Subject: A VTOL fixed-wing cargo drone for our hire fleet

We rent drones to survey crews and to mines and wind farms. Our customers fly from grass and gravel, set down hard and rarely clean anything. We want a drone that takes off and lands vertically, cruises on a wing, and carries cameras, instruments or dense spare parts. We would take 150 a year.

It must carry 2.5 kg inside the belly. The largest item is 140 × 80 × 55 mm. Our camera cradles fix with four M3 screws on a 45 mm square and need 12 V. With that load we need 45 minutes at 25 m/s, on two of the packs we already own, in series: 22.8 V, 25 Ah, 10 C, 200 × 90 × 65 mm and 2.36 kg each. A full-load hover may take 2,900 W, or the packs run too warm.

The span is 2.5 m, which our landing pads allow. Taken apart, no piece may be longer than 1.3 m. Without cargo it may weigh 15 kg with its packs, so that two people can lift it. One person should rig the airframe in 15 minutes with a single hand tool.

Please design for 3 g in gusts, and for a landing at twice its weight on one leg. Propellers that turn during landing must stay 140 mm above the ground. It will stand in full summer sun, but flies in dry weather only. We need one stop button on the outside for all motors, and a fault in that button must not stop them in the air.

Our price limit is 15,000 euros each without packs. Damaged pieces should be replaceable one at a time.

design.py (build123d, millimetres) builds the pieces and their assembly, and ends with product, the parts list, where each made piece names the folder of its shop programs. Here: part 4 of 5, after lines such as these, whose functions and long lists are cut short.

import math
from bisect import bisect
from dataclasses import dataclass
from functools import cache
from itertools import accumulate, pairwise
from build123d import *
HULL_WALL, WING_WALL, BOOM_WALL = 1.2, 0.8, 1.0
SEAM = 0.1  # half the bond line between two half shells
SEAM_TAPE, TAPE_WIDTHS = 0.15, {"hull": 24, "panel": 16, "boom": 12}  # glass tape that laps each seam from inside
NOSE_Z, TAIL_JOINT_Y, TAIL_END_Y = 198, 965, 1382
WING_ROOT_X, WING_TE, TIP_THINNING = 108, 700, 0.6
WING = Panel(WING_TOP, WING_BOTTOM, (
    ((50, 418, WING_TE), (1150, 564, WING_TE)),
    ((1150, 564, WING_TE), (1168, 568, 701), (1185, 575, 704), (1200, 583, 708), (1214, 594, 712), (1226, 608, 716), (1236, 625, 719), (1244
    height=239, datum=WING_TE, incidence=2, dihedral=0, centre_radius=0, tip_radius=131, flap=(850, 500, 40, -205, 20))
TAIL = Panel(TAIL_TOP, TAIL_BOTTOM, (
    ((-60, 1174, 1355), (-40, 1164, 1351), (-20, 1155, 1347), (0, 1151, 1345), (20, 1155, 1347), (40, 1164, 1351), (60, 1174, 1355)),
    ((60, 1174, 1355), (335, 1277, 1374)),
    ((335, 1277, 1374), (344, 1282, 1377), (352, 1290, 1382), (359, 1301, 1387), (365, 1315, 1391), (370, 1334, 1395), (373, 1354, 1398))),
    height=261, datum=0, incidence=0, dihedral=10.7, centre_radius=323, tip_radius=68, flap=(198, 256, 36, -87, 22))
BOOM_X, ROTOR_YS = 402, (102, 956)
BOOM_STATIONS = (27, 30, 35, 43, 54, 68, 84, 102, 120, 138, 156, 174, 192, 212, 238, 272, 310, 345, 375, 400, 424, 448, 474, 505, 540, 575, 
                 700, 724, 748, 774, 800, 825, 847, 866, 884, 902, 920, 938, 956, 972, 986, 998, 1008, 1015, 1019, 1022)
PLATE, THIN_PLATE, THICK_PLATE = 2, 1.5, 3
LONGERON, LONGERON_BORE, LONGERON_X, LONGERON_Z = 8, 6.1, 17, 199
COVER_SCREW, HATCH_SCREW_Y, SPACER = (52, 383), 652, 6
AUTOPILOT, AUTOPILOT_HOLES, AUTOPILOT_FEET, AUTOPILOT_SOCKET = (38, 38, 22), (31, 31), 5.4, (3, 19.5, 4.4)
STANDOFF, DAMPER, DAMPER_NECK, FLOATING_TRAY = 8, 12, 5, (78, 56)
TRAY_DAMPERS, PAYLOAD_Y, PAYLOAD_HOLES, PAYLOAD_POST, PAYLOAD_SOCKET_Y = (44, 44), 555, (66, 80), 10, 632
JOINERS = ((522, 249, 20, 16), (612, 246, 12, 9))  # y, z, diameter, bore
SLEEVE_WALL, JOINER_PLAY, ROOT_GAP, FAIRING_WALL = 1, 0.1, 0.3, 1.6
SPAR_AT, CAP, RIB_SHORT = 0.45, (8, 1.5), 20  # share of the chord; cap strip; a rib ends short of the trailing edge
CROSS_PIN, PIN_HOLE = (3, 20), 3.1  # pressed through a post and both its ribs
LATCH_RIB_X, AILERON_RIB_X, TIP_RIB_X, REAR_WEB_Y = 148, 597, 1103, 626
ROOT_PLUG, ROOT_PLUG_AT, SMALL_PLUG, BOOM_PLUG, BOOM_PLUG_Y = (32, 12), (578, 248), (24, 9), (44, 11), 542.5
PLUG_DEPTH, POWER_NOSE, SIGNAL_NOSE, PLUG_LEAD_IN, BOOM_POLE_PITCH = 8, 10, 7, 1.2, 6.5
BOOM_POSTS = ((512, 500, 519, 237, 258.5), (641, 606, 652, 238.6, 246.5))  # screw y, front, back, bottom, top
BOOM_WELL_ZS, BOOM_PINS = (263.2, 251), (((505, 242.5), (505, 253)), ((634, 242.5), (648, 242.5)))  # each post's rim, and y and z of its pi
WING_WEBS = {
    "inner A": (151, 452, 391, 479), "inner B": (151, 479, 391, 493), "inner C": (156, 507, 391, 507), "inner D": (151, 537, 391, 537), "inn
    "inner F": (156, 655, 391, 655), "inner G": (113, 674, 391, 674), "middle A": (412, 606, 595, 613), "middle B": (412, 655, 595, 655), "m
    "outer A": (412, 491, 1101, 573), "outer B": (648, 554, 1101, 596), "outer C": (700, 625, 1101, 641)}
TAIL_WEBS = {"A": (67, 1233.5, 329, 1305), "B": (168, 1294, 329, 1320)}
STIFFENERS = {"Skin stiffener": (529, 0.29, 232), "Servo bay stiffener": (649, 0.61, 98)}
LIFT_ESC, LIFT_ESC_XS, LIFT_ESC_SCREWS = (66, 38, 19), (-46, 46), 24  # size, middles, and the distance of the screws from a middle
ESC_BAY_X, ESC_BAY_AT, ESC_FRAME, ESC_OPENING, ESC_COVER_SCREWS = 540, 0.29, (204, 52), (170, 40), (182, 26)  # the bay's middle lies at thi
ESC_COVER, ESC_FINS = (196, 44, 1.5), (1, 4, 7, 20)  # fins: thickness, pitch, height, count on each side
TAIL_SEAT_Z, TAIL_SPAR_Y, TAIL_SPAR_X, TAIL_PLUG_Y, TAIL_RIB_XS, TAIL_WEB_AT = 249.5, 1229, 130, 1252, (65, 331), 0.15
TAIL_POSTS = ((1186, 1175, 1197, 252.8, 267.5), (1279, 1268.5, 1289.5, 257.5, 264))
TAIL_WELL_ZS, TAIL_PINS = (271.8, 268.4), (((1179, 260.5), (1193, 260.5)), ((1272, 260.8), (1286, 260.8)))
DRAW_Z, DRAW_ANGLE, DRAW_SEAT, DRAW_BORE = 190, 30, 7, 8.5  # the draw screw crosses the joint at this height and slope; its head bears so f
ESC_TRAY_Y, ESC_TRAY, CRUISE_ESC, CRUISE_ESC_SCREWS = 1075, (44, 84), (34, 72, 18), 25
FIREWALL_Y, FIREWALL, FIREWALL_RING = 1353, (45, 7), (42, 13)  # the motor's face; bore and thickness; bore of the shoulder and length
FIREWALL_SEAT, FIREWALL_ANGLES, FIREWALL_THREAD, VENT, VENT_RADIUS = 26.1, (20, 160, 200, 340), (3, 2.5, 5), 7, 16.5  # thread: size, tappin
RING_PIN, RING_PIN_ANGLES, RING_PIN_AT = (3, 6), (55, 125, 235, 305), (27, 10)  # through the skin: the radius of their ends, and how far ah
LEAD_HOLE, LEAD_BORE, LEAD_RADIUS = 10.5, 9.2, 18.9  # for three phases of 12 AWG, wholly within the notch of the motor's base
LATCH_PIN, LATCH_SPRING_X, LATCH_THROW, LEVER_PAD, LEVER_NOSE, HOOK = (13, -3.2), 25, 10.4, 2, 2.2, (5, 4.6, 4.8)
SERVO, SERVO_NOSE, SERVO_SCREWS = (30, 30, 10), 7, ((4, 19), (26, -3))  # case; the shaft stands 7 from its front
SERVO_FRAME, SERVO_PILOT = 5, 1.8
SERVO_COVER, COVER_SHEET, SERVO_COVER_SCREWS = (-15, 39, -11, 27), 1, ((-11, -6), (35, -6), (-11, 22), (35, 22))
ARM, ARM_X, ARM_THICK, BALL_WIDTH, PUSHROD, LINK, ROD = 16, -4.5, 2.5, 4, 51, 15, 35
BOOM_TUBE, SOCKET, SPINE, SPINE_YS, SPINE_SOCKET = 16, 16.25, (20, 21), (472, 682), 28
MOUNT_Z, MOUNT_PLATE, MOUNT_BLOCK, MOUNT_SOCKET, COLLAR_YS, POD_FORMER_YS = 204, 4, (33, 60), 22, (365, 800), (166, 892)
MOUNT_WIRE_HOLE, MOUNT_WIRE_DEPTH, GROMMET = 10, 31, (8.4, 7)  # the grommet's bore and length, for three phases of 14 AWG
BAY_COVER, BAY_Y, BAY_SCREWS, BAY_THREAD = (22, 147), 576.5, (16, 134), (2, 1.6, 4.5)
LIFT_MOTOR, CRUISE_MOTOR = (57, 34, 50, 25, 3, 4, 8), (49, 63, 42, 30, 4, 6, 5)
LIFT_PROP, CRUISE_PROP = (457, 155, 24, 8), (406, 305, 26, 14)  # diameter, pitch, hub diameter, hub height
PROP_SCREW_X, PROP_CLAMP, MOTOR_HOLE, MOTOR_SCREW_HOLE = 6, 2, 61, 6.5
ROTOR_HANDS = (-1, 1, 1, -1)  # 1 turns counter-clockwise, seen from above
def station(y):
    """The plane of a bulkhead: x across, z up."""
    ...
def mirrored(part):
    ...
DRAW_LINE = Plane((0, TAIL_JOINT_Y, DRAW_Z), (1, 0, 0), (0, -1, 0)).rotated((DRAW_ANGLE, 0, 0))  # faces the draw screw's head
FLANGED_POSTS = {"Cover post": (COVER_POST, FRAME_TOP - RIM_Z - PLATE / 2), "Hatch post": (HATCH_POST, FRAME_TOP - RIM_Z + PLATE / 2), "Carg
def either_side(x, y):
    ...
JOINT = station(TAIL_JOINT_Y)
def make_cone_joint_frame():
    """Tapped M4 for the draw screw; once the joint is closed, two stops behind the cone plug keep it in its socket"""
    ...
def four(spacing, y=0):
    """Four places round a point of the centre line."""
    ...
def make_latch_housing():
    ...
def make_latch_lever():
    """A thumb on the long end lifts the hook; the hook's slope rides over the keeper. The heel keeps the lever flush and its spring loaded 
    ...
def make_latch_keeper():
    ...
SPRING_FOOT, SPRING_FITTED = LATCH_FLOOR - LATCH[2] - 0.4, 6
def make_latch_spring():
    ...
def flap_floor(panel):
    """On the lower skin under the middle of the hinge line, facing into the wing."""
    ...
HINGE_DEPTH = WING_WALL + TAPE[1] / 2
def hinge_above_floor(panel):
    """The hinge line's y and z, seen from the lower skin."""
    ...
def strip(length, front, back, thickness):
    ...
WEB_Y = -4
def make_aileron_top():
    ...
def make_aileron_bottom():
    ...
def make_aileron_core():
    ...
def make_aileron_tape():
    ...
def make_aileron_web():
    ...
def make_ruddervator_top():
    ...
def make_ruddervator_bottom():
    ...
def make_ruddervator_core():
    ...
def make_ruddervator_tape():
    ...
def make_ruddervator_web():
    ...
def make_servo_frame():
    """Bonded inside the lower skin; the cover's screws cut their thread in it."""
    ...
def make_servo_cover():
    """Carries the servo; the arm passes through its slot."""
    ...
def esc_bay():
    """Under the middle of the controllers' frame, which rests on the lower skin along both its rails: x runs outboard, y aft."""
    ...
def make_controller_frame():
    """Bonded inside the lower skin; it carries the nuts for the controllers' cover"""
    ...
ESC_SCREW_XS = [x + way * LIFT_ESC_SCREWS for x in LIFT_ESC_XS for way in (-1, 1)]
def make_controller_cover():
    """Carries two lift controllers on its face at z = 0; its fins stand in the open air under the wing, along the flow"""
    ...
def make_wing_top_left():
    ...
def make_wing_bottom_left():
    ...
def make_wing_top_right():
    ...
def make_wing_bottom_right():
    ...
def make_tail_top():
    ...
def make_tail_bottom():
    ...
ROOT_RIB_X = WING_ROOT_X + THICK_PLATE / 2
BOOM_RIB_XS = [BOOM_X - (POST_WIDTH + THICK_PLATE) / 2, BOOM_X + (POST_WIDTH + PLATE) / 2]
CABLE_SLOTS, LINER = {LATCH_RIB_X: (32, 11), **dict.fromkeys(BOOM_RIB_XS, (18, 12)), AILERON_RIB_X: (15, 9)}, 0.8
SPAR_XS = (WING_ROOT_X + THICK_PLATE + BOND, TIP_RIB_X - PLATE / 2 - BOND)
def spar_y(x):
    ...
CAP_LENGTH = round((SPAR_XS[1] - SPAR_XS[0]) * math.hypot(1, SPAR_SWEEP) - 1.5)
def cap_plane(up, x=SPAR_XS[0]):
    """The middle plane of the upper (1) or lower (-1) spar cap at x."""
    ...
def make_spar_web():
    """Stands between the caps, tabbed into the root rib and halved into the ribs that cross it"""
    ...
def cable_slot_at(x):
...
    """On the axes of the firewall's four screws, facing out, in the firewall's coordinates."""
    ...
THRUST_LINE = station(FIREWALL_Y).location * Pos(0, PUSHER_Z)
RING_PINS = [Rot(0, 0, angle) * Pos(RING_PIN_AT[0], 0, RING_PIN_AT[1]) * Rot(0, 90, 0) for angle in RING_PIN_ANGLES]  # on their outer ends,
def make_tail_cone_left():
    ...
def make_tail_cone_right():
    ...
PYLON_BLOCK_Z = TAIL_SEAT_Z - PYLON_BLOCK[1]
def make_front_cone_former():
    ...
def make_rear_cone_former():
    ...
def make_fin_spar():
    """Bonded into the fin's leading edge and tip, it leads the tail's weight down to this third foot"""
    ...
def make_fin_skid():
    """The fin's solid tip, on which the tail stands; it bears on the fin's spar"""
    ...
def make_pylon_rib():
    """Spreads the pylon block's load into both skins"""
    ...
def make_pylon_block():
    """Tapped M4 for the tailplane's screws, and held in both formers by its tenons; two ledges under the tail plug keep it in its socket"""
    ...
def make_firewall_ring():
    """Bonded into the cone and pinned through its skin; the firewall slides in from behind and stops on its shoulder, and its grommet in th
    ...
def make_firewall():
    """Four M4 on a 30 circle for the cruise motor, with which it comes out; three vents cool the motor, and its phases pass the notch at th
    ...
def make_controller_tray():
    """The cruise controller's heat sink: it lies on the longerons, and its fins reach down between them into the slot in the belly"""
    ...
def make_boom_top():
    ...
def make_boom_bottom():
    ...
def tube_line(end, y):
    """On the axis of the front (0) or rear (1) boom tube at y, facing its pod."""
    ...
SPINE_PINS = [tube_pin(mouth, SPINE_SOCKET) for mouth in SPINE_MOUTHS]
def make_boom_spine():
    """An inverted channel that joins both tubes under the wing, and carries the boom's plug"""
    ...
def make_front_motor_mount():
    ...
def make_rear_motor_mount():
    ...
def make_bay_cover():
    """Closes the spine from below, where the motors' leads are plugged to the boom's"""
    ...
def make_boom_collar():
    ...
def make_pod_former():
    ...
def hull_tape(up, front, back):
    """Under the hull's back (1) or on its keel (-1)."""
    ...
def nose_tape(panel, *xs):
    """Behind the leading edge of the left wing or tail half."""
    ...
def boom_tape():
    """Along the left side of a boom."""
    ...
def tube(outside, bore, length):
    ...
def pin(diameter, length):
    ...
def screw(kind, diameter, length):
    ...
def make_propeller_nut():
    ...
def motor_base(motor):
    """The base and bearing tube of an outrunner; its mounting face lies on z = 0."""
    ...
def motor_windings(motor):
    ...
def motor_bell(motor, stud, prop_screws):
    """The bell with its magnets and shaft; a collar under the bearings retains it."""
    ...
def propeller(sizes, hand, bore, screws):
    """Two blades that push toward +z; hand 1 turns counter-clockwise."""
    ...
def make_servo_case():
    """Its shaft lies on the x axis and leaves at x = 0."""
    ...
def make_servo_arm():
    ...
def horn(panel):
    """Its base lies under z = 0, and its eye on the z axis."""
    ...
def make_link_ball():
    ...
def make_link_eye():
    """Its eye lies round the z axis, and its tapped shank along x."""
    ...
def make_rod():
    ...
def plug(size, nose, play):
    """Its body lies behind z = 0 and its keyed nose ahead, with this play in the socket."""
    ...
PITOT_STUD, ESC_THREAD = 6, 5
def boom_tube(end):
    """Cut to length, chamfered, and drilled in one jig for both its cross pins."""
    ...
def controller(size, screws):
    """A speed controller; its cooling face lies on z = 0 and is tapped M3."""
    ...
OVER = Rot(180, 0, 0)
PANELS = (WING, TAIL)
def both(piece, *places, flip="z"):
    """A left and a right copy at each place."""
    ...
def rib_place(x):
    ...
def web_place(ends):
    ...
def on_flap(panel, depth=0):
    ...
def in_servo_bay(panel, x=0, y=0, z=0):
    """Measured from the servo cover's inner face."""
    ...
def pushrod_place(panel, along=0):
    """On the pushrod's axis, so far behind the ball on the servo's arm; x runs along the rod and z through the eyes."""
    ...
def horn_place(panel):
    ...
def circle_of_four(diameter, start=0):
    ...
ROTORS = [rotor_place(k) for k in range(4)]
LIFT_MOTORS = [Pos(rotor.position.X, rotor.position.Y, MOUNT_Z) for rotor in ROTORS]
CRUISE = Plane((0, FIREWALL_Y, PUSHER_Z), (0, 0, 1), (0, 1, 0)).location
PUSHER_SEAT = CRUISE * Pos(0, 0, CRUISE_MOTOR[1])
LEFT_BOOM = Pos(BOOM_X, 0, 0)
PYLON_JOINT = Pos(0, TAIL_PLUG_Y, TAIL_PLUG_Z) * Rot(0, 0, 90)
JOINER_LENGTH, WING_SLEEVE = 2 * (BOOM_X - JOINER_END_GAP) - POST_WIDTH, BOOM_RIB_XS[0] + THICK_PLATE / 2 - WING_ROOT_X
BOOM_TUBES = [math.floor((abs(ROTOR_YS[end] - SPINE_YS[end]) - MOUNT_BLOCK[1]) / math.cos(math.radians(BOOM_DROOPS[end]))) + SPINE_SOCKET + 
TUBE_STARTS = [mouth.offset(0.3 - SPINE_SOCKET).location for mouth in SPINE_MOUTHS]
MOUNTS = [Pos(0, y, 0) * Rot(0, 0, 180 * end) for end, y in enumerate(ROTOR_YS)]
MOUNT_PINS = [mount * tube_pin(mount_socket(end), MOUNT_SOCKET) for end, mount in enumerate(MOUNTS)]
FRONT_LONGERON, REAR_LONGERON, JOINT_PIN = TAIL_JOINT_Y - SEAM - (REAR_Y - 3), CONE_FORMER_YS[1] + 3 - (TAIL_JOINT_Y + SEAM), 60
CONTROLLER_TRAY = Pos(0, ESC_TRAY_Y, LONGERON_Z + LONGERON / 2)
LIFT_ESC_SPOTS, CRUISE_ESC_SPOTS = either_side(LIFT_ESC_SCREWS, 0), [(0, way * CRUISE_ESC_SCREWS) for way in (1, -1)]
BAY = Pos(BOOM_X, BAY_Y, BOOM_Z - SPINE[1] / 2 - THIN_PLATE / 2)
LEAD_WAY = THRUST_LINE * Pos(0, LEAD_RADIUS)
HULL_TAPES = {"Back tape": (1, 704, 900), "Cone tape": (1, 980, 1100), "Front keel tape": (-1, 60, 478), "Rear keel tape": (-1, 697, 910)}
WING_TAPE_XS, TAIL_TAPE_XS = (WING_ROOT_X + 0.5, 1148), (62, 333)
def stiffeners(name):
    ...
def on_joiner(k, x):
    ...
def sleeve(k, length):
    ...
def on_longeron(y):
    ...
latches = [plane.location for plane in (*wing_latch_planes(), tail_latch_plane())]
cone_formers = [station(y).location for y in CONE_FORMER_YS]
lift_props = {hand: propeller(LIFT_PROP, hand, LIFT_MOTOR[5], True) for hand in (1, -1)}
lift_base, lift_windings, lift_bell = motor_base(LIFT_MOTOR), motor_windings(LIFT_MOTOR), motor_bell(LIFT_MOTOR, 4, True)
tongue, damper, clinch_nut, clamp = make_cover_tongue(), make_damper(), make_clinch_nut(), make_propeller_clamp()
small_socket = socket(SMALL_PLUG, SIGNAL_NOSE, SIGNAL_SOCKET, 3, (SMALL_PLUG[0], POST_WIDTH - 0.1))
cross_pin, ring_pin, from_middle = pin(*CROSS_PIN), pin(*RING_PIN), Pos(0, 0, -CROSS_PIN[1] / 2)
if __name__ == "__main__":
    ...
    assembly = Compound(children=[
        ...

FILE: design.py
        PYLON_JOINT * plug(SMALL_PLUG, SIGNAL_NOSE, -0.05),  # Tail plug-1
        PYLON_JOINT * small_socket,  # Tail socket-1

        *both(make_latch_housing(), *latches, flip="y"),  # Latch housing
        *both(make_latch_lever(), *latches, flip="y"),  # Latch lever
        *both(make_latch_keeper(), *latches, flip="y"),  # Latch keeper
        *both(pin(3, 20), *(latch * Pos(LATCH_PIN[0], 10, LATCH_PIN[1]) * Rot(90, 0, 0) for latch in latches), flip="x"),  # Latch pin
        *both(make_latch_spring(), *(latch * Pos(LATCH_SPRING_X, 0, SPRING_FOOT) for latch in latches), flip="x"),  # Latch spring

        Pos() * make_wing_top_left(),  # Wing top left-1
        Pos() * make_wing_top_right(),  # Wing top right-1
        Pos() * make_wing_bottom_left(),  # Wing bottom left-1
        Pos() * make_wing_bottom_right(),  # Wing bottom right-1
        *both(make_spar_web(), web_place([Vector(x, spar_y(x)) for x in SPAR_XS])),  # Spar web
        *both(strip(CAP_LENGTH, -CAP[0] / 2, CAP[0] / 2, CAP[1]), *(cap_plane(up).location * Pos(CAP_LENGTH / 2 + 0.5, 0, 0) for up in (-1, 1))),  # Spar cap
        *both(make_root_rib(), rib_place(ROOT_RIB_X)),  # Root rib
        *both(make_latch_rib(), rib_place(LATCH_RIB_X)),  # Latch rib
        *both(make_inner_boom_rib(), rib_place(BOOM_RIB_XS[0])),  # Inner boom rib
        *both(slot_liner(LATCH_RIB_X), rib_place(LATCH_RIB_X) * Pos(cable_slot_at(LATCH_RIB_X))),  # Latch rib grommet
        *both(slot_liner(BOOM_RIB_XS[0]), rib_place(BOOM_RIB_XS[0]) * Pos(cable_slot_at(BOOM_RIB_XS[0]))),  # Boom rib grommet
        *both(make_outer_boom_rib(), rib_place(BOOM_RIB_XS[1])),  # Outer boom rib
        *both(make_aileron_rib(), rib_place(AILERON_RIB_X)),  # Aileron rib
        *both(make_tip_rib(), rib_place(TIP_RIB_X)),  # Tip rib
        *both(make_inner_rear_web(), web_place(INNER_WEB)),  # Inner rear web
        *both(make_outer_rear_web(), web_place(OUTER_WEB)),  # Outer rear web
        *both(make_inner_web_a(), web_place(web_ends(WING_WEBS["inner A"]))),  # Inner web A
        *both(make_inner_web_b(), web_place(web_ends(WING_WEBS["inner B"]))),  # Inner web B
        *both(make_inner_web_c(), web_place(web_ends(WING_WEBS["inner C"]))),  # Inner web C
        *both(make_inner_web_d(), web_place(web_ends(WING_WEBS["inner D"]))),  # Inner web D
        *both(make_inner_web_e(), web_place(web_ends(WING_WEBS["inner E"]))),  # Inner web E
        *both(make_inner_web_f(), web_place(web_ends(WING_WEBS["inner F"]))),  # Inner web F
        *both(make_inner_web_g(), web_place(web_ends(WING_WEBS["inner G"]))),  # Inner web G
        *both(make_middle_web_a(), web_place(web_ends(WING_WEBS["middle A"]))),  # Middle web A
        *both(make_middle_web_b(), web_place(web_ends(WING_WEBS["middle B"]))),  # Middle web B
        *both(make_middle_web_c(), web_place(web_ends(WING_WEBS["middle C"]))),  # Middle web C
        *both(make_outer_web_a(), web_place(web_ends(WING_WEBS["outer A"]))),  # Outer web A
        *both(make_outer_web_b(), web_place(web_ends(WING_WEBS["outer B"]))),  # Outer web B
        *both(make_outer_web_c(), web_place(web_ends(WING_WEBS["outer C"]))),  # Outer web C
        Pos() * nose_tape(WING, *WING_TAPE_XS),  # Wing tape left-1
        Pos() * mirrored(nose_tape(WING, *WING_TAPE_XS)),  # Wing tape right-1
        *both(sleeve(0, WING_SLEEVE), on_joiner(0, WING_ROOT_X), flip="x"),  # Main wing sleeve
        *both(sleeve(1, WING_SLEEVE), on_joiner(1, WING_ROOT_X), flip="x"),  # Rear wing sleeve
        *both(make_front_boom_post(), Pos(BOOM_X, BOOM_POSTS[0][0], 0), flip="x"),  # Front boom post
        *both(make_rear_boom_post(), Pos(BOOM_X, BOOM_POSTS[1][0], 0), flip="x"),  # Rear boom post
        *both(cross_pin, *(place * from_middle for pins in BOOM_PINS for place in post_pins(pins, BOOM_X - (THICK_PLATE - PLATE) / 2)), flip="x"),  # Boom post pin
        *both(screw("cap", 4, 30), Pos(BOOM_X, BOOM_POSTS[0][0], BOOM_POSTS[0][-1]), flip="x"),  # Front boom screw
        *both(screw("cap", 4, 20), Pos(BOOM_X, BOOM_POSTS[1][0], BOOM_POSTS[1][-1]), flip="x"),  # Rear boom screw
        *stiffeners("Skin stiffener"),  # Skin stiffener
        *stiffeners("Servo bay stiffener"),  # Servo bay stiffener
        *both(make_controller_frame(), esc_bay() * Pos(0, 0, PLATE / 2), flip="x"),  # Controller frame
        *both(clinch_nut, *(esc_bay() * Pos(x, y, PLATE) for x, y in four(ESC_COVER_SCREWS)), flip="x"),  # Frame nut
        *both(make_controller_cover(), esc_bay(), flip="x"),  # Controller cover
        *both(screw("button", 3, 6), *(esc_bay() * Pos(x, y, -ESC_COVER[2]) * OVER for x, y in four(ESC_COVER_SCREWS)), flip="x"),  # Controller cover screw
        *both(controller(LIFT_ESC, LIFT_ESC_SPOTS), *(esc_bay() * Pos(x, 0, 0) for x in LIFT_ESC_XS), flip="x"),  # Lift controller
        *both(screw("button", 3, 5), *(esc_bay() * Pos(x, 0, -ESC_COVER[2]) * OVER for x in ESC_SCREW_XS), flip="x"),  # Lift controller screw

        *both(make_aileron_top(), on_flap(WING, WING_WALL / 2)),  # Aileron top
        *both(make_aileron_bottom(), flap_floor(WING) * Pos(0, 0, WING_WALL / 2)),  # Aileron bottom
        *both(make_aileron_core(), on_flap(WING), flip="x"),  # Aileron core
        *both(make_aileron_tape(), on_flap(WING, HINGE_DEPTH)),  # Aileron tape
        *both(make_aileron_web(), on_flap(WING) * Pos(0, WEB_Y, 0) * Rot(90, 0, 0)),  # Aileron web
        *both(horn(WING), horn_place(WING), flip="x"),  # Aileron horn
        *both(make_ruddervator_top(), on_flap(TAIL, WING_WALL / 2)),  # Ruddervator top
        *both(make_ruddervator_bottom(), flap_floor(TAIL) * Pos(0, 0, WING_WALL / 2)),  # Ruddervator bottom
        *both(make_ruddervator_core(), on_flap(TAIL), flip="x"),  # Ruddervator core
        *both(make_ruddervator_tape(), on_flap(TAIL, HINGE_DEPTH)),  # Ruddervator tape
        *both(make_ruddervator_web(), on_flap(TAIL) * Pos(0, WEB_Y, 0) * Rot(90, 0, 0)),  # Ruddervator web
        *both(horn(TAIL), horn_place(TAIL), flip="x"),  # Ruddervator horn
        *both(make_servo_frame(), *(in_servo_bay(panel, z=SERVO_FRAME / 2) for panel in PANELS)),  # Servo frame
        *both(make_servo_cover(), *(in_servo_bay(panel, z=-COVER_SHEET / 2) for panel in PANELS)),  # Servo cover
        *both(make_servo_case(), *(in_servo_bay(panel, z=SERVO[2] / 2) for panel in PANELS)),  # Servo
        *both(make_servo_arm(), *(in_servo_bay(panel, z=SERVO[2] / 2) for panel in PANELS), flip="y"),  # Servo arm
        *both(screw("pan", 2, 6), *(in_servo_bay(panel, x, y, -COVER_SHEET) * OVER for panel in PANELS for x, y in SERVO_SCREWS), flip="x"),  # Servo screw
        *both(screw("pan", 2.2, 9.5), *(in_servo_bay(panel, x, y, -COVER_SHEET) * OVER for panel in PANELS for x, y in SERVO_COVER_SCREWS), flip="x"),  # Servo cover screw
        *both(make_link_ball(), *(pushrod_place(panel, along) for panel in PANELS for along in (0, PUSHROD))),  # Link ball
        *both(make_link_eye(), *(pushrod_place(panel, along) * Rot(0, 0, turn) for panel in PANELS for along, turn in ((0, 0), (PUSHROD, 180)))),  # Link eye
        *both(screw("pan", 2, 6), *(pushrod_place(panel, along) * Pos(0, 0, BALL_WIDTH / 2) for panel in PANELS for along in (0, PUSHROD)), flip="x"),  # Link screw
        *both(make_rod(), *(pushrod_place(panel, (PUSHROD + ROD) / 2) * Rot(0, 90, 0) for panel in PANELS), flip="x"),  # Pushrod

        *both(make_boom_top(), LEFT_BOOM, flip="x"),  # Boom top
        *both(make_boom_bottom(), LEFT_BOOM, flip="x"),  # Boom bottom
        *both(make_boom_spine(), LEFT_BOOM, flip="x"),  # Boom spine
        *both(boom_tube(0), LEFT_BOOM * TUBE_STARTS[0], flip="x"),  # Front boom tube
        *both(boom_tube(1), LEFT_BOOM * TUBE_STARTS[1], flip="x"),  # Rear boom tube
        *both(pin(3, SPINE[0]), *(LEFT_BOOM * place * Pos(0, 0, -SPINE[0] / 2) for place in (*SPINE_PINS, *MOUNT_PINS)), flip="x"),  # Tube pin
        *both(boom_tape(), LEFT_BOOM, flip="x"),  # Boom tape left
        *both(mirrored(boom_tape()), LEFT_BOOM, flip="x"),  # Boom tape right
        *both(make_boom_collar(), *(LEFT_BOOM * tube_line(end, y).location for end, y in enumerate(COLLAR_YS))),  # Boom collar
        *both(make_pod_former(), *(LEFT_BOOM * tube_line(end, y).location * Rot(0, 0, 180 * end) for end, y in enumerate(POD_FORMER_YS))),  # Pod former
        *both(make_front_motor_mount(), LEFT_BOOM * MOUNTS[0], flip="x"),  # Front motor mount
        *both(make_rear_motor_mount(), LEFT_BOOM * MOUNTS[1], flip="x"),  # Rear motor mount
        *both(tube(MOUNT_WIRE_HOLE, *GROMMET), *(LEFT_BOOM * tube_line(end, ROTOR_YS[end] + way * (MOUNT_BLOCK[0] + GROMMET[1] - 1)).location for end, way in enumerate((1, -1))), flip="x"),  # Lead grommet
        *both(make_bay_cover(), BAY, flip="x"),  # Bay cover
        *both(screw("pan", 2, 5), *(BAY * Pos(x, y, -THIN_PLATE / 2) * OVER for x, y in four(BAY_SCREWS)), flip="x"),  # Bay screw
        *[motor * OVER * lift_base for motor in LIFT_MOTORS],  # Lift motor base
        *[motor * OVER * lift_windings for motor in LIFT_MOTORS],  # Lift motor stator
        *[rotor * Pos(0, 0, LIFT_MOTOR[1]) * OVER * lift_bell for rotor in ROTORS],  # Lift motor bell
        *[motor * spot * Pos(0, 0, MOUNT_PLATE) * screw("button", 3, 8) for motor in LIFT_MOTORS for spot in circle_of_four(LIFT_MOTOR[3], 45)],  # Lift motor screw
        *[rotor * Pos(0, 0, -LIFT_PROP[3] / 2) * lift_props[hand] for rotor, hand in zip(ROTORS, ROTOR_HANDS) if hand > 0],  # Counter-clockwise propeller
        *[rotor * Pos(0, 0, -LIFT_PROP[3] / 2) * lift_props[hand] for rotor, hand in zip(ROTORS, ROTOR_HANDS) if hand < 0],  # Clockwise propeller
        *[rotor * Pos(0, 0, -LIFT_PROP[3] - PROP_CLAMP / 2) * clamp for rotor in ROTORS],  # Propeller clamp
        *[rotor * Pos(x, 0, -LIFT_PROP[3] - PROP_CLAMP) * OVER * screw("button", 3, 14) for rotor in ROTORS for x in (PROP_SCREW_X, -PROP_SCREW_X)],  # Propeller screw

        Pos(SEAM, 0, 0) * make_tail_cone_left(),  # Tail cone left-1
        Pos(-SEAM, 0, 0) * make_tail_cone_right(),  # Tail cone right-1
        Pos() * hull_tape(*HULL_TAPES["Cone tape"]),  # Cone tape-1
        JOINT.location * make_cone_joint_frame(),  # Cone joint frame-1
        DRAW_LINE.offset(DRAW_SEAT).location * screw("cap", 4, 20),  # Draw screw-1
        cone_formers[0] * make_front_cone_former(),  # Front cone former-1
        cone_formers[1] * make_rear_cone_former(),  # Rear cone former-1
        rib_place(0) * make_fin_spar(),  # Fin spar-1

        Pos() * make_fin_skid(),  # Fin skid-1
        Pos(0, 0, PYLON_BLOCK_Z) * make_pylon_block(),  # Pylon block-1
        Pos(0, 0, PYLON_BLOCK_Z - PLATE / 2) * make_pylon_rib(),  # Pylon rib-1
        THRUST_LINE * make_firewall_ring(),  # Firewall ring-1
        *[THRUST_LINE * place * OVER * ring_pin for place in RING_PINS],  # Ring pin
        THRUST_LINE * make_firewall(),  # Firewall-1
        *[THRUST_LINE * place * screw("button", 3, 8) for place in firewall_screws(FIREWALL_SEAT)],  # Firewall screw
        LEAD_WAY * tube(LEAD_HOLE, LEAD_BORE, FIREWALL_RING[1] + 1),  # Firewall grommet-1
        *both(tube(LONGERON, LONGERON_BORE, REAR_LONGERON), on_longeron(TAIL_JOINT_Y + SEAM), flip="x"),  # Rear longeron
        *both(pin(6, JOINT_PIN), on_longeron(TAIL_JOINT_Y - JOINT_PIN / 2), flip="x"),  # Joint pin
        CONTROLLER_TRAY * make_controller_tray(),  # Controller tray-1
        CONTROLLER_TRAY * Pos(0, 0, THICK_PLATE) * controller(CRUISE_ESC, CRUISE_ESC_SPOTS),  # Cruise controller-1
        *[CONTROLLER_TRAY * Pos(spot) * OVER * screw("cap", 3, 6) for spot in CRUISE_ESC_SPOTS],  # Cruise controller screw
        CRUISE * motor_base(CRUISE_MOTOR),  # Cruise motor base-1
        CRUISE * motor_windings(CRUISE_MOTOR),  # Cruise motor stator-1
        CRUISE * motor_bell(CRUISE_MOTOR, 25, False),  # Cruise motor bell-1
        *[CRUISE * spot * Pos(0, 0, -FIREWALL[1]) * OVER * screw("button", 4, 12) for spot in circle_of_four(CRUISE_MOTOR[3], 45)],  # Cruise motor screw
        PUSHER_SEAT * Pos(0, 0, CRUISE_PROP[3] / 2) * OVER * propeller(CRUISE_PROP, -1, CRUISE_MOTOR[5], False),  # Pusher propeller-1
        PUSHER_SEAT * Pos(0, 0, CRUISE_PROP[3]) * tube(12, 6.4, 1.6),  # Pusher washer-1
        PUSHER_SEAT * Pos(0, 0, CRUISE_PROP[3] + 1.6) * make_propeller_nut(),  # Pusher nut-1

        Pos() * make_tail_top(),  # Tail top-1
        Pos() * make_tail_bottom(),  # Tail bottom-1
        station(TAIL_SPAR_Y).location * make_tail_spar(),  # Tail spar-1
        *both(make_tail_centre_rib(), rib_place(CENTRE_RIB_X)),  # Tail centre rib
        *both(make_tail_inner_rib(), rib_place(TAIL_RIB_XS[0])),  # Tail inner rib
        *both(make_tail_tip_rib(), rib_place(TAIL_RIB_XS[1])),  # Tail tip rib
        *both(make_tail_web(), web_place(TAIL_WEB)),  # Tail web
        *both(make_tail_web_a(), web_place(web_ends(TAIL_WEBS["A"]))),  # Tail web A
        *both(make_tail_web_b(), web_place(web_ends(TAIL_WEBS["B"]))),  # Tail web B
        Pos() * nose_tape(TAIL, *TAIL_TAPE_XS),  # Tail tape left-1
        Pos() * mirrored(nose_tape(TAIL, *TAIL_TAPE_XS)),  # Tail tape right-1
        Pos(0, TAIL_POSTS[0][0], 0) * make_front_tail_post(),  # Front tail post-1
        Pos(0, TAIL_POSTS[1][0], 0) * make_rear_tail_post(),  # Rear tail post-1
        *[place * from_middle * cross_pin for pins in TAIL_PINS for place in post_pins(pins)],  # Tail post pin
        Pos(0, TAIL_POSTS[0][0], TAIL_POSTS[0][-1]) * screw("cap", 4, 25),  # Front tail screw-1
        Pos(0, TAIL_POSTS[1][0], TAIL_POSTS[1][-1]) * screw("cap", 4, 20),  # Rear tail screw-1
    ])

    WHITE, CARBON, ANODISED, SHEET, PLATE_STOCK, ALLOY = "white paint", "#26282b plastic", "#77797d anodised aluminium", "ABS", "phenolic laminate", "aluminium 6061-T6"
    HANDS, ROTOR_NAMES = ("left", "right"), ("front left rotor", "rear left rotor", "front right rotor", "rear right rotor")
    SURFACES = ("Aileron", "Ruddervator")
    ABOVE, BELOW, AHEAD, BEHIND, LEFT, RIGHT = [0, 0, 1], [0, 0, -1], [0, -1, 0], [0, 1, 0], [1, 0, 0], [-1, 0, 0]

    def made(material, finish, *names, **more):
        return {name: {"folder": name.lower().replace(" ", "_"), "material": material, "finish": finish, **more} for name in names}

    def standard(size, *names):
        return {name: {"bought": size} for name in names}

    def unit(text, material, finish, grams, **more):
        return {"bought": text, "material": material, "finish": finish, "grams": grams, **more}

    def carbon_tube(outside, bore, length, plies="roll-wrapped"):
        return unit(f"{plies} carbon tube {outside:g} x {bore:g}, {length:.0f} long", "carbon fibre", CARBON, round(math.pi / 4 * (outside ** 2 - bore ** 2) * length * 0.0015, 1))

    def glass_tape(kind, front, back):
        width, length = TAPE_WIDTHS[kind], back - front
        return unit(f"woven glass tape {width} wide, laid in epoxy, {length:.0f} long", "fabric", "white plastic", round(width * SEAM_TAPE * length * 0.0018, 1))

    def tapped(diameter, spots, start, end, male=False):
        pitch = {2: 0.4, 3: 0.5, 4: 0.7, 6: 1}[diameter]
        return [{"male": male, "d": diameter, "pitch": pitch, "from": [x, y, start], "to": [x, y, end]} for x, y in spots]

    def bolt_circle(motor):
        return tapped(motor[4], [tuple(spot.position)[:2] for spot in circle_of_four(motor[3], 45)], 0, motor[6])

    def each(name, count):
        return [f"{name}-{k + 1}" for k in range(count)]

    def on(side, name, *places):
        """The left (0) or right (1) copies of a piece that stands in pairs."""
        return [f"{name}-{2 * k + side + 1}" for k in places or (0,)]

    def one(side, name, place=0):
        return on(side, name, place)[0]

    def point(side, place):
        x, y, z = place.position
        return [-x if side else x, y, z]

    def way(side, place, axis):
        """A direction of the left-hand place, or its mirror image."""
        return point(side, Pos((place * Pos(axis)).position - place.position))

    def turning(side, place, axis):
        """An axis about which both sides move alike."""
        return [-value if side else value for value in way(side, place, axis)]

    def joined(how, hub, *others):
        return [[other, hub, how] for other in others]

    def put(source, travel, *copies, **more):
        return {"put": list(copies), "from": source, "travel": travel, **more}

    def first(*copies):
        return {"put": list(copies)}

    def built(name, source, travel, *steps, **more):
        """Builds a group aside and then puts it in."""
        return [{"group": name, "steps": list(steps)}, put(source, travel, f"@{name}", **more)]

    LIFT_UNIT = "brushless outrunner motor 5020, 220 rpm/V, 55 milliohm, 45.6 V, 30 A continuous, 40 A peak"
    CRUISE_UNIT = "brushless outrunner motor 4130, 230 rpm/V, 45.6 V 60 A 2700 W"
    SERVO_UNIT = "wing servo 30 x 30 x 10, metal gears 300:1, 7.4 V 1.5 A, 0.7 N m"
    PANEL_PLUG, MIXED_CONTACTS = "floating snap-in panel plug", "2 bullet contacts 4.5 (XT90 size, 90 A peak) and 7 signal pins of 3 A"
    BALL_LINK = "ball link M2, nylon eye with brass ball"

    foam_webs, tail_webs = [name.capitalize()[:-1] + "web " + name[-1] for name in WING_WEBS], ["Tail web", *(f"Tail web {name}" for name in TAIL_WEBS)]

    pieces = {
        **made(SHEET, WHITE, "Fuselage left", "Fuselage right", "Top cover", "Cargo hatch", "Wing top left", "Wing top right", "Wing bottom left",
               "Wing bottom right", "Boom top", "Boom bottom", "Tail cone left", "Tail cone right", "Tail top", "Tail bottom", "Aileron top", "Aileron bottom",
               "Ruddervator top", "Ruddervator bottom"),
        **made("aluminium 5052-H32", WHITE, "Servo cover", "Bay cover"),
        **made(ALLOY, WHITE, "Controller cover"),
        **made("ASA", WHITE, "Root fairing left", "Root fairing right", "Fin skid"),
        **made("ASA", "black plastic", "Cover tongue", "Nose block", "Aerial seat"),
        **made(PLATE_STOCK, CARBON, "Front bulkhead", "Main bulkhead", "Rear bulkhead", "Nose shelf", "Battery tray", "Side plate", "Deck", "Cover rim", "Hatch rim",
               "Cover frame", "Hatch frame", "Cover former", "Hatch former", "Cargo rim", "Cargo frame", "Avionics tray", "Payload plate", "Spar web", "Root rib", "Outer boom rib", "Aileron rib",
               "Tip rib", "Inner rear web", "Outer rear web", "Aileron web", "Ruddervator web", "Servo frame", "Controller frame", "Boom collar", "Pod former",
               "Front cone former", "Rear cone former", "Fin spar", "Pylon rib", "Tail spar", "Tail web", "Tail centre rib", "Tail inner rib", "Tail tip rib"),
        **made("foam", "white plastic", "Aileron core", "Ruddervator core", *foam_webs, *tail_webs[1:]),  # rigid structural foam
        **made("foam", "black rubber", "Cover seal", "Hatch seal"),
        **made("fabric", "white plastic", "Aileron tape", "Ruddervator tape"),
        **made("aluminium 7075-T6", "#2b2b2d anodised aluminium", "Leg left", "Leg right"),
        # Aluminium that is bonded to carbon, or carries the gear, a boom, the tail or a motor by its bond, is anodised
        **made("aluminium 7075-T6", ANODISED, "Gear block", "Front floor former", "Rear floor former", "Latch rib", "Inner boom rib"),
        **made(ALLOY, ANODISED, "Latch housing", "Latch lever", "Latch keeper", "Boom spine", "Front motor mount", "Rear motor mount", "Fuselage joint frame", "Cone joint frame",
               "Controller tray", "Front boom post", "Rear boom post", "Front tail post", "Rear tail post", "Pylon block", "Firewall ring"),
        **made(ALLOY, "aluminium", "Propeller clamp", "Pitot holder", *FLANGED_POSTS, "Hatch bar", "Firewall"),
        **made("stainless steel 304", "stainless steel", "Latch spring"),
        **made("FR4", "green plastic", "Power board", "Carrier board"),
        # Every machine screw has a nylon locking patch on its thread, which its name and its shape leave out
        **standard("ISO7380 M4x10", "Leg screw"),
        **standard("ISO7380 M4x12", "Cruise motor screw"),
        **standard("ISO4762 M3x45", "Cover screw"),
        **standard("ISO4762 M3x35", "Cargo screw"),
        **standard("ISO7380 M3x25", "Hatch screw"),
        **standard("ISO7380 M3x14", "Propeller screw"),
        **standard("ISO7380 M3x8", "Lift motor screw", "Firewall screw"),
        **standard("ISO7380 M3x6", "Standoff screw", "Payload screw", "Bar screw", "Controller cover screw"),
        **standard("ISO7380 M3x5", "Board screw", "Lift controller screw"),
        **standard("ISO4762 M3x6", "Cruise controller screw"),
        **standard("ISO4762 M4x30", "Front boom screw"),
        **standard("ISO4762 M4x25", "Front tail screw"),
        **standard("ISO4762 M4x20", "Rear boom screw", "Rear tail screw", "Draw screw"),
        **standard("ISO7045 M2x6", "Autopilot screw", "Servo screw", "Link screw"),
        **standard("ISO7045 M2x5", "Bay screw"),
        **standard("TAPPING 2.2x9.5", "Servo cover screw"),
        **standard("CLINCH M3", "Bar nut"),
        **standard("CLINCH M3", "Rim nut", "Cargo nut", "Frame nut"),  # in laminate these are broaching nuts with a knurled shank
        **standard("ISO2338 3x20", "Latch pin", "Tube pin"),
        **standard("ISO2338 {}x{}".format(*CROSS_PIN), "Boom post pin", "Tail post pin"),
        **standard("ISO2338 {}x{}".format(*RING_PIN), "Ring pin"),
        **standard("ORING 1.5x1", "Pitot seal"),
        **standard(f"ISO2338 6x{JOINT_PIN}", "Joint pin"),
        **standard(f"ROD M2x{ROD}", "Pushrod"),
        **standard("ISO7089 M6", "Pusher washer"),
        **standard("ISO7040 M6", "Pusher nut"),
        "Payload post": unit(f"aluminium round spacer M3 x {PAYLOAD_POST}, threaded, outside {SPACER}", "aluminium", "aluminium", 0.6,
                             threads=[thread for end in (0, PAYLOAD_POST) for thread in tapped(3, [(0, 0)], end, PAYLOAD_POST / 2)]),
        "Standoff": unit("hexagon standoff M3 x 8, female-female, 5.5 across flats, brass", "brass", "brass", 1.41,
                         threads=[thread for end in (0, STANDOFF) for thread in tapped(3, [(0, 0)], end, STANDOFF / 2)]),
        **{f"{name} centre sleeve": carbon_tube(size + 2 * SLEEVE_WALL, size, 2 * (WING_ROOT_X - ROOT_GAP)) for name, (_, _, size, _) in zip(("Main", "Rear"), JOINERS)},
        # The wing sleeves are bonded to the root rib and the boom's rib, and carry most of the boom's torque
        **{f"{name} wing sleeve": carbon_tube(size + 2 * SLEEVE_WALL, size, WING_SLEEVE, "+-45 degree braided") for name, (_, _, size, _) in zip(("Main", "Rear"), JOINERS)},
        **{f"{name} joiner": carbon_tube(size - JOINER_PLAY, bore, JOINER_LENGTH) for name, (_, _, size, bore) in zip(("Main", "Rear"), JOINERS)},
        **{f"{name} boom tube": carbon_tube(BOOM_TUBE, BOOM_TUBE - 2, length, "glass-faced roll-wrapped") for name, length in zip(("Front", "Rear"), BOOM_TUBES)},
        "Front longeron": carbon_tube(LONGERON, LONGERON_BORE, FRONT_LONGERON),
        "Rear longeron": carbon_tube(LONGERON, LONGERON_BORE, REAR_LONGERON),
        # The carbon strips are bonded to the skins with a tough, elastic methacrylate, which spreads the shear at their ends as the skins warm and cool
        "Spar cap": unit(f"pultruded carbon strip {CAP[0]} x {CAP[1]}, {CAP_LENGTH} long", "carbon fibre", CARBON, 18.5),
        **{name: unit(f"pultruded carbon strip {CAP[0]} x {CAP[1]}, {length} long", "carbon fibre", CARBON, round(CAP[0] * CAP[1] * length * 0.00155, 1))
           for name, (*_, length) in STIFFENERS.items()},
        **{name: glass_tape("hull", *run[1:]) for name, run in HULL_TAPES.items()},
        **{f"{name} tape {hand}": glass_tape(*run) for hand in HANDS
           for name, run in (("Wing", ("panel", *WING_TAPE_XS)), ("Tail", ("panel", *TAIL_TAPE_XS)), ("Boom", ("boom", BOOM_STATIONS[5], BOOM_STATIONS[-6])))},
        "Static nipple": unit("brass tube 2 x 1.2, 10 long", "brass", "brass", 0.2),
        "Pitot tube": unit("pitot-static tube 4 x 120 with an M4 end and a coaxial core", "aluminium", "#77797d paint", 4, threads=tapped(4, [(0, 0)], 0, -PITOT_STUD, True)),
        "Battery pack": unit("lithium-polymer pack 6S 22.8 V 25 Ah 10 C, with protection board and thermistor", "lithium polymer", "#27408b plastic", 2360),
        "Battery strap": unit("hook-and-loop battery strap 20 x 600", "fabric", "black rubber", 10),
        "Pack fuse": unit("slow cube fuse 200 A, 58 V DC, in the red lead, under an insulating cover that takes both leads", "PA6", "black plastic", 45),
        "Battery socket": unit("QS10 upright board socket, 180 A continuous, 300 A peak", "PA6", "black plastic", 28),
        "Battery plug": unit("QS10-S anti-spark plug, 180 A continuous, 300 A peak", "PA6", "black plastic", 30),
        "Feed socket": unit("XT90 upright board socket, 90 A", "PA6", "yellow plastic", 9),
        "Feed plug": unit("XT90 plug, 90 A", "PA6", "yellow plastic", 8),
        "Autopilot socket": unit("socket strip 2 x 15, 1.27 pitch, surface mount", "PA6", "black plastic", 0.6),
        "Payload socket": unit("keyed panel socket for the payload, 5 pins of 3 A", "PA6", "black plastic", 4),
        "Autopilot": unit("autopilot module with inertial sensors and barometer, 5 V 2.5 W", "aluminium", "orange paint", 35, threads=tapped(2, four(AUTOPILOT_HOLES), 0, 6)),
        "Data radio": unit("data radio 900 MHz, 5 V 3 W", "aluminium", "black paint", 22),
        "Control receiver": unit("control receiver 2.4 GHz, 5 V 0.5 W", "ABS", "black plastic", 10),
        "Airspeed sensor": unit("differential pressure sensor module, 5 V 0.1 W", "ABS", "black plastic", 6),
        "Height radar": unit("radar altimeter 24 GHz, 5 V 1.5 W", "ABS", "black plastic", 35),
        "Satellite receiver": unit("RTK satellite receiver with compass, 5 V 1 W", "ABS", "white plastic", 32),
        "Arming button": unit("latching arming and stop switch with lamp, 5 V", "ABS", "white plastic", 3),
        "Aerial": unit("stub aerial 900 MHz", "ABS", "white plastic", 2),
        "Tray damper": unit("rubber damping ball 13 x 12", "rubber", "#2f5fb0 rubber", 1),
        **{f"{name} {half}": unit(f"keyed {kind if half == 'plug' else half}, {contacts}", "PA6", "black plastic", grams) for half in ("plug", "socket") for name, kind, contacts, grams in (
            ("Wing", PANEL_PLUG, MIXED_CONTACTS, 12), ("Cone", "plug", MIXED_CONTACTS, 12),
            ("Boom", PANEL_PLUG, f"6 bullet contacts 3.5 (MR60 size, 60 A peak) at {BOOM_POLE_PITCH} pitch", 12), ("Tail", "plug", "6 pins of 3 A", 3))},
        "Lead grommet": unit(f"silicone sleeve grommet, {GROMMET[0]} bore, for a {MOUNT_WIRE_HOLE} hole", "silicone", "black rubber", 0.2),
        **{f"{name} rib grommet": unit("silicone sleeve grommet for a slot of {} x {}".format(*CABLE_SLOTS[x]), "silicone", "black rubber", 0.3)
           for name, x in (("Latch", LATCH_RIB_X), ("Boom", BOOM_RIB_XS[0]))},
        "Firewall grommet": unit(f"silicone sleeve grommet, {LEAD_BORE} bore, for a {LEAD_HOLE} hole", "silicone", "black rubber", 0.3),
        "Lift controller": unit("brushless speed controller 12S 45.6 V 60 A, limited to 40 A", "aluminium", "black paint", 74, threads=tapped(3, LIFT_ESC_SPOTS, 0, ESC_THREAD)),
        "Cruise controller": unit("brushless speed controller 12S 45.6 V 115 A, limited to 60 A", "aluminium", "black paint", 85, threads=tapped(3, CRUISE_ESC_SPOTS, 0, ESC_THREAD)),
        "Lift motor base": unit(LIFT_UNIT, "aluminium", "#3a3b3e paint", 37, threads=bolt_circle(LIFT_MOTOR)),
        "Lift motor stator": unit(LIFT_UNIT, "copper", "copper", 133),
        "Lift motor bell": unit(LIFT_UNIT, "aluminium", "#3a3b3e paint", 85, threads=tapped(3, either_side(PROP_SCREW_X, 0), LIFT_MOTOR[1], LIFT_MOTOR[1] - 5.6)),
        "Cruise motor base": unit(CRUISE_UNIT, "aluminium", "#3a3b3e paint", 55, threads=bolt_circle(CRUISE_MOTOR)),
        "Cruise motor stator": unit(CRUISE_UNIT, "copper", "copper", 210),
        "Cruise motor bell": unit(CRUISE_UNIT, "aluminium", "#3a3b3e paint", 140, threads=tapped(6, [(0, 0)], CRUISE_MOTOR[1] + 25, CRUISE_MOTOR[1] + 8, True)),
        **{f"{turn} propeller": unit(f"carbon propeller 18 x 6.1, {turn.lower()}", "carbon fibre", "#707174 plastic", 30) for turn in ("Clockwise", "Counter-clockwise")},
        "Pusher propeller": unit("carbon pusher propeller 16 x 12", "carbon fibre", "#707174 plastic", 34),
        "Servo": unit(SERVO_UNIT, "aluminium", "black paint", 23, threads=tapped(2, SERVO_SCREWS, -SERVO[2] / 2, SERVO[2] / 2)),
        "Servo arm": unit(SERVO_UNIT, "aluminium", "aluminium", 2, threads=[{"male": False, "d": 2, "pitch": 0.4, "from": [ARM_X, 0, -ARM], "to": [ARM_X + ARM_THICK, 0, -ARM]}]),
        **{f"{name} horn": unit(f"control horn, eye tapped M2, {ARM - hinge_above_floor(panel)[1]:.0f} high", "aluminium", WHITE, 1.5, threads=[
            {"male": False, "d": 2, "pitch": 0.4, "from": [-ARM_THICK / 2, 0, hinge_above_floor(panel)[1] - ARM], "to": [ARM_THICK / 2, 0, hinge_above_floor(panel)[1] - ARM]}])
           for name, panel in zip(SURFACES, PANELS)},
        "Link ball": unit(BALL_LINK, "brass", "brass", 0.3),
        "Link eye": unit(BALL_LINK, "PA6", "black plastic", 0.3, threads=[{"male": False, "d": 2, "pitch": 0.4, "from": [LINK, 0, 0], "to": [LINK - 9, 0, 0]}]),
    }

    hull, cone = ("Fuselage left-1", "Fuselage right-1"), ("Tail cone left-1", "Tail cone right-1")
    cargo_posts, cargo_screws = each("Cargo post", 2), each("Cargo screw", 2)
    cover_tongues, cone_former_copies = each("Cover tongue", 2), ("Front cone former-1", "Rear cone former-1")
    tail_posts = ["Front tail post-1", "Rear tail post-1"]
    front_frame, rear_frame = "Fuselage joint frame-1", "Cone joint frame-1"
    floor_formers = ["Front floor former-1", "Rear floor former-1"]
    tail_ribs = [copy for name in ("Tail centre rib", "Tail inner rib", "Tail tip rib") for copy in each(name, 2)]
    wing_ribs, wing_webs = ("Root rib", "Inner boom rib", "Outer boom rib", "Aileron rib", "Latch rib", "Tip rib"), ("Inner rear web", "Outer rear web", *foam_webs)
    tail_web_copies, tail_tapes = [copy for name in tail_webs for copy in each(name, 2)], [f"Tail tape {hand}-1" for hand in HANDS]
    lift_propellers = ["Clockwise propeller-1", "Counter-clockwise propeller-1", "Counter-clockwise propeller-2", "Clockwise propeller-2"]
    bodies, joints, stops, loops, springs, drives = {"airframe": []}, [], [], [], [], []

    joins = [
        [*hull, "glue"], [*cone, "glue"], ["Tail top-1", "Tail bottom-1", "glue"],
        *(join for half in hull for join in joined("glue", half, "Front bulkhead-1", "Main bulkhead-1", "Rear bulkhead-1", front_frame, *floor_formers, "Nose shelf-1",
                                                   "Battery tray-1", "Cover rim-1", "Hatch rim-1", "Nose block-1", "Aerial seat-1", "Back tape-1", "Front keel tape-1", "Rear keel tape-1")),
        *(join for half in cone for join in joined("glue", half, rear_frame, "Front cone former-1", "Rear cone former-1", "Fin spar-1", "Fin skid-1", "Pylon rib-1",
                                                   "Firewall ring-1", "Cone tape-1")),
        ["Fin skid-1", "Fin spar-1", "glue"], ["Nose shelf-1", "Front bulkhead-1", "glue"],
        *joined("glue", "Battery tray-1", "Front bulkhead-1", "Main bulkhead-1", *floor_formers),
        *joined("glue", "Gear block-1", *floor_formers),
        *joined("glue", "Cover rim-1", "Cover seal-1", "Front bulkhead-1"), *joined("glue", "Hatch rim-1", "Hatch seal-1", "Main bulkhead-1", *each("Side plate", 2)),
        *joined("press", "Cover rim-1", *each("Rim nut", 2)),
        *joined("press", "Hatch bar-1", *each("Bar nut", 3)),
        *joined("glue", "Cargo rim-1", "Main bulkhead-1", "Rear bulkhead-1"),
        *joined("press", "Cargo rim-1", *each("Cargo nut", 2)),
        *joined("glue", "Top cover-1", "Cover frame-1", "Hatch frame-1", "Cover former-1", "Hatch former-1", "Satellite receiver-1", "Hatch post-1", *each("Cover post", 2)),
        *joined("glue", "Cover frame-1", "Cover former-1", *cover_tongues, *each("Cover post", 2)), *joined("glue", "Cover former-1", *cover_tongues),
        *joined("glue", "Hatch frame-1", "Hatch former-1", "Hatch post-1"),
        *joined("glue", "Cargo hatch-1", "Cargo frame-1", *cargo_posts), *joined("glue", "Cargo frame-1", *cargo_posts),
        *joined("glue", "Aerial seat-1", "Aerial-1", "Arming button-1"),
        *joined("glue", "Pitot holder-1", "Nose block-1", "Static nipple-1"), ["Pitot seal-1", "Pitot holder-1", "press"], ["Cone socket-1", front_frame, "glue"],
        # Radios and sensors sit on hook-and-loop tape and pull off it
        *joined("glue", "Deck-1", "Data radio-1", "Control receiver-1"),
        *joined("glue", "Front bulkhead-1", "Airspeed sensor-1", "Height radar-1"),
        ["Payload socket-1", "Deck-1", "glue"],
        *(join for plate in ("Deck-1", "Avionics tray-1") for join in joined("snap", plate, *each("Tray damper", 4))),
        *joined("solder", "Power board-1", *each("Battery socket", 2), *each("Feed socket", 3)), ["Autopilot socket-1", "Carrier board-1", "solder"],
        # These plugs hold by their sprung contacts and pull out by hand, and the straps close on hook-and-loop
        *([f"{name} plug-{k + 1}", f"{name} socket-{k + 1}", "press"] for name, count in (("Battery", 2), ("Feed", 3), ("Cone", 1), ("Tail", 1)) for k in range(count)),
        *(join for held in ("Battery tray-1", *each("Battery pack", 2)) for join in joined("tie", held, *each("Battery strap", 2))),
        *([f"Pack fuse-{k}", f"Battery pack-{k}", "glue"] for k in (1, 2)),
        *(join for former_copy in cone_former_copies for join in joined("glue", former_copy, "Fin spar-1", "Pylon rib-1", "Pylon block-1")),
        ["Pylon block-1", "Pylon rib-1", "glue"],
        *joined("press", "Firewall ring-1", *each("Ring pin", 4)), ["Firewall grommet-1", "Firewall-1", "glue"],
        *joined("glue", "Tail top-1", *tail_posts), *([copy, tail_posts[k // 2], "press"] for k, copy in enumerate(each("Tail post pin", 4))),
        *(join for skin in ("Tail top-1", "Tail bottom-1") for join in joined("glue", skin, "Tail spar-1", *tail_ribs, *tail_web_copies, *tail_tapes)),
    ]

    for side, hand in enumerate(HANDS):
        skins, fairing = (f"Wing top {hand}-1", f"Wing bottom {hand}-1"), f"Root fairing {hand}-1"
        ribs, webs = ([one(side, name) for name in names] for names in (wing_ribs, wing_webs))
        centre_sleeves, wing_sleeves = ["Main centre sleeve-1", "Rear centre sleeve-1"], [one(side, "Main wing sleeve"), one(side, "Rear wing sleeve")]
        boom_frame = [one(side, name) for name in ("Boom spine", "Front motor mount", "Rear motor mount")]
        boom_posts = [one(side, "Front boom post"), one(side, "Rear boom post")]
        joins += [
            [*skins, "glue"], [one(side, "Boom top"), one(side, "Boom bottom"), "glue"],
            *joined("glue", one(side, "Side plate"), "Deck-1", "Main bulkhead-1", "Rear bulkhead-1", *centre_sleeves),
            *joined("glue", hull[side], fairing, one(side, "Latch housing", 2), *centre_sleeves),
            [one(side, "Wing plug"), fairing, "snap"], [one(side, "Boom plug"), boom_frame[0], "snap"],
            *joined("glue", fairing, *on(side, "Latch keeper", 0, 1), *centre_sleeves),
            *joined("glue", one(side, "Front longeron"), "Rear bulkhead-1", front_frame),
            *joined("glue", one(side, "Rear longeron"), rear_frame, "Front cone former-1", "Rear cone former-1", "Controller tray-1", one(side, "Joint pin")),
            [one(side, "Latch keeper", 2), cone[side], "glue"], [one(side, "Latch housing", 2), front_frame, "glue"], [one(side, "Latch keeper", 2), rear_frame, "glue"],
            *([one(side, "Latch pin", k), one(side, "Latch housing", k), "press"] for k in range(3)),
            *(join for skin in skins for join in joined("glue", skin, *ribs, *webs, f"Wing tape {hand}-1")),
            *joined("glue", skins[0], *(one(side, name) for name in STIFFENERS), *boom_posts), [one(side, "Controller frame"), skins[1], "glue"],
            *joined("press", one(side, "Controller frame"), *on(side, "Frame nut", *range(4))),
            *(join for k in (0, 1) for join in joined("glue", one(side, "Spar cap", k), skins[1 - k], one(side, "Spar web"), ribs[1], ribs[4])),
            *joined("glue", one(side, "Spar web"), *ribs[:5]),
            *joined("glue", ribs[0], one(side, "Wing socket"), *wing_sleeves, *on(side, "Latch housing", 0, 1)),
            *joined("glue", ribs[1], *wing_sleeves, one(side, "Boom rib grommet")),
            *joined("glue", ribs[4], *wing_sleeves, one(side, "Latch rib grommet"), *on(side, "Latch housing", 0, 1)),
            *(join for rib in ribs[1:3] for join in joined("glue", rib, *boom_posts, one(side, "Boom socket"))),
            *([one(side, "Boom post pin", k), boom_posts[k // 2], "press"] for k in range(4)),
            *joined("glue", one(side, "Tail centre rib"), "Tail spar-1", *tail_posts, "Tail socket-1"),
            [one(side, "Tail inner rib"), "Tail spar-1", "glue"],
            *joined("glue", boom_frame[0], one(side, "Front boom tube"), one(side, "Rear boom tube")),
            *([pin_copy, fitting, "press"] for pin_copy, fitting in zip(on(side, "Tube pin", *range(4)), (boom_frame[0], *boom_frame))),
            *joined("glue", one(side, "Front boom tube"), boom_frame[1], one(side, "Boom collar"), one(side, "Pod former")),
            *joined("glue", one(side, "Rear boom tube"), boom_frame[2], one(side, "Boom collar", 1), one(side, "Pod former", 1)),
            *([one(side, "Lead grommet", end), boom_frame[end + 1], "glue"] for end in (0, 1)),
            *(join for shell in ("Boom top", "Boom bottom") for join in joined("glue", one(side, shell), *on(side, "Boom collar", 0, 1), *on(side, "Pod former", 0, 1),
                                                                              one(side, "Boom tape left"), one(side, "Boom tape right"))),
        ]

        for k, (surface, panel) in enumerate(zip(SURFACES, PANELS)):
            top, bottom = skins if panel is WING else ("Tail top-1", "Tail bottom-1")
            name, throw, flap = f"{hand} {surface.lower()}", panel.flap[4], {part: one(side, f"{surface} {part}") for part in ("top", "bottom", "core", "tape", "web", "horn")}
            joins += [
                *joined("glue", flap["core"], flap["top"], flap["bottom"]), *joined("glue", flap["tape"], top, flap["top"], flap["web"]),
                *joined("glue", bottom, flap["web"], one(side, "Servo frame", k)), [flap["horn"], flap["bottom"], "glue"],
                *joined("glue", one(side, "Pushrod", k), *on(side, "Link eye", 2 * k, 2 * k + 1)),  # thread locker, once the rod's length is set
            ]
            bodies[name] = [flap["top"], flap["bottom"], flap["core"], flap["horn"], one(side, "Link ball", 2 * k + 1), one(side, "Link screw", 2 * k + 1)]
            bodies[f"{name} arm"] = [one(side, "Servo arm", k), one(side, "Link ball", 2 * k), one(side, "Link screw", 2 * k)]
            bodies[f"{name} rod"] = [one(side, "Pushrod", k), *on(side, "Link eye", 2 * k, 2 * k + 1)]
            axis = turning(side, on_flap(panel), (1, 0, 0))
            joints += [
                {"name": f"{name} servo", "type": "hinge", "on": "airframe", "moves": f"{name} arm", "at": point(side, in_servo_bay(panel, z=SERVO[2] / 2)), "axis": axis, "range": [-throw, throw]},
                {"name": f"{name} rod", "type": "hinge", "on": f"{name} arm", "moves": f"{name} rod", "at": point(side, pushrod_place(panel)), "axis": axis},
                {"name": name, "type": "hinge", "on": "airframe", "moves": name, "at": point(side, on_flap(panel, HINGE_DEPTH)), "axis": axis, "flexes": flap["tape"]},
            ]
            loops.append({"between": [f"{name} rod", name], "at": point(side, pushrod_place(panel, PUSHROD)), "axis": axis})
            drives.append({"joint": f"{name} servo", "by": [one(side, "Servo", k), one(side, "Servo arm", k)], "rated": 0.35, "peak": 0.7, "speed": 500})

        for k, (latch, place) in enumerate(zip(("front wing latch", "rear wing latch", "tail latch"), latches)):
            name, lever = f"{hand} {latch}", one(side, "Latch lever", k)
            bodies[name] = [lever]
            joints.append({"name": name, "type": "hinge", "on": "airframe", "moves": name, "at": point(side, place * Pos(LATCH_PIN[0], 0, LATCH_PIN[1])),
                           "axis": turning(side, place, (0, 1, 0)), "range": [0, LATCH_THROW]})
            stops += [{"joint": name, "at": end, "between": [lever, one(side, "Latch housing", k)]} for end in (0, LATCH_THROW)]
            springs.append({"copy": one(side, "Latch spring", k), "from": ["airframe", point(side, place * Pos(LATCH_SPRING_X, 0, SPRING_FOOT))],
                            "to": [name, point(side, place * Pos(LATCH_SPRING_X, 0, SPRING_FOOT + SPRING_FITTED))]})

    for k, (name, rotor) in enumerate(zip(ROTOR_NAMES, ROTORS)):
        bodies[name] = [f"Lift motor bell-{k + 1}", lift_propellers[k], f"Propeller clamp-{k + 1}", *each("Propeller screw", 8)[2 * k:2 * k + 2]]
        joints.append({"name": name, "type": "hinge", "on": "airframe", "moves": name, "at": point(0, rotor), "axis": [0, 0, ROTOR_HANDS[k]]})
        # 0.043 N m an ampere. A hover at 15.5 kg with the full payload asks 1.03 N m of a rear rotor; at the landing voltage of 42 V
        # each motor still reaches its 40 A and 8200 rpm, which gives 66 N a rotor and 1.7 times the weight
        drives.append({"joint": name, "by": [f"Lift motor base-{k + 1}", f"Lift motor bell-{k + 1}"], "rated": 1.25, "peak": 1.7, "speed": 49000})
    bodies["pusher"] = ["Cruise motor bell-1", "Pusher propeller-1", "Pusher washer-1", "Pusher nut-1"]
    joints.append({"name": "pusher", "type": "hinge", "on": "airframe", "moves": "pusher", "at": point(0, PUSHER_SEAT), "axis": BEHIND})
    drives.append({"joint": "pusher", "by": ["Cruise motor base-1", "Cruise motor bell-1"], "rated": 1.2, "peak": 2.4, "speed": 51000})

    def latch_steps(side, k):
        """A latch is bonded in with its joint closed, so that hook and keeper line up."""
        out = way(side, latches[k], (0, 0, 1))
        return built(f"{HANDS[side]} latch {k + 1}", out, 20, first(one(side, "Latch housing", k)), put(out, 15, one(side, "Latch spring", k)),
                     put(out, 15, one(side, "Latch lever", k)), put(way(side, latches[k], (0, 1, 0)), 25, one(side, "Latch pin", k)))

    def flap_steps(side, k):
        """The control surface goes onto its tape under the upper skin."""
        surface, under = SURFACES[k], way(side, on_flap(PANELS[k]), (0, 0, -1))
        return [put(under, 15, one(side, f"{surface} {part}")) for part in ("tape", "top", "core", "bottom")]

    def servo_steps(side, k):
        name, bay = f"{HANDS[side]} {SURFACES[k].lower()}", in_servo_bay(PANELS[k])
        inside, outside, inboard = (way(side, bay, axis) for axis in ((0, 0, 1), (0, 0, -1), (-1, 0, 0)))
        links = [[one(side, "Link eye", n), one(side, "Link ball", n)] for n in (2 * k, 2 * k + 1)]
        return [
            *built(f"{name} servo", outside, 20, first(one(side, "Servo cover", k)), put(inside, 25, one(side, "Servo", k), one(side, "Servo arm", k)),
                   put(outside, 10, *on(side, "Servo screw", 2 * k, 2 * k + 1))),
            put(outside, 10, *on(side, "Servo cover screw", *range(4 * k, 4 * k + 4))),
            put(outside, 15, one(side, f"{SURFACES[k]} horn")),
            *built(f"{name} pushrod", inboard, 10, first(one(side, "Pushrod", k)),
                   *(put(way(side, pushrod_place(PANELS[k]), (end, 0, 0)), 10, *link) for end, link in zip((-1, 1), links))),
            put(inboard, 10, *on(side, "Link screw", 2 * k, 2 * k + 1)),
        ]

    def wing_steps(side):
        hand, outboard, inboard = HANDS[side], (LEFT, RIGHT)[side], (RIGHT, LEFT)[side]
        inside, outside = (way(side, esc_bay(), (0, 0, up)) for up in (1, -1))
        return built(
            f"{hand} wing", outboard, 300, first(f"Wing bottom {hand}-1"), put(ABOVE, 20, one(side, "Spar cap"), one(side, "Servo frame"), one(side, "Aileron web")),
            *built(f"{hand} controller frame", ABOVE, 30, first(one(side, "Controller frame")), put(inside, 5, *on(side, "Frame nut", *range(4)))),
            *built(f"{hand} ribs", ABOVE, 40, first(one(side, "Spar web")), put(inboard, 10, one(side, "Root rib")), put(ABOVE, 40, *(one(side, name) for name in wing_ribs[3:])),
                   *built(f"{hand} boom ribs", ABOVE, 40, first(one(side, "Inner boom rib")), put(outboard, 10, *(one(side, name) for name in ("Front boom post", "Rear boom post", "Boom socket"))),
                          put(outboard, 10, one(side, "Outer boom rib")), put(outboard, 25, *on(side, "Boom post pin", *range(4)))),
                   put(inboard, 10, one(side, "Latch rib grommet")), put(inboard, 10, one(side, "Boom rib grommet")), put(AHEAD, 20, f"Wing tape {hand}-1")),
            put(ABOVE, 40, *(one(side, name) for name in wing_webs)),
            put(inboard, 300, one(side, "Main wing sleeve"), one(side, "Rear wing sleeve")), put(outboard, 12, one(side, "Wing socket")), put(ABOVE, 20, one(side, "Spar cap", 1)),
            *built(f"{hand} upper skin", ABOVE, 40, first(f"Wing top {hand}-1"), put(BELOW, 25, *(one(side, name) for name in STIFFENERS)), *flap_steps(side, 0)),
            *servo_steps(side, 0),
            *built(f"{hand} controllers", outside, 25, first(one(side, "Controller cover")), put(inside, 10, *on(side, "Lift controller", 0, 1)),
                   put(outside, 15, *on(side, "Lift controller screw", *range(4)))),
            put(outside, 10, *on(side, "Controller cover screw", *range(4))))
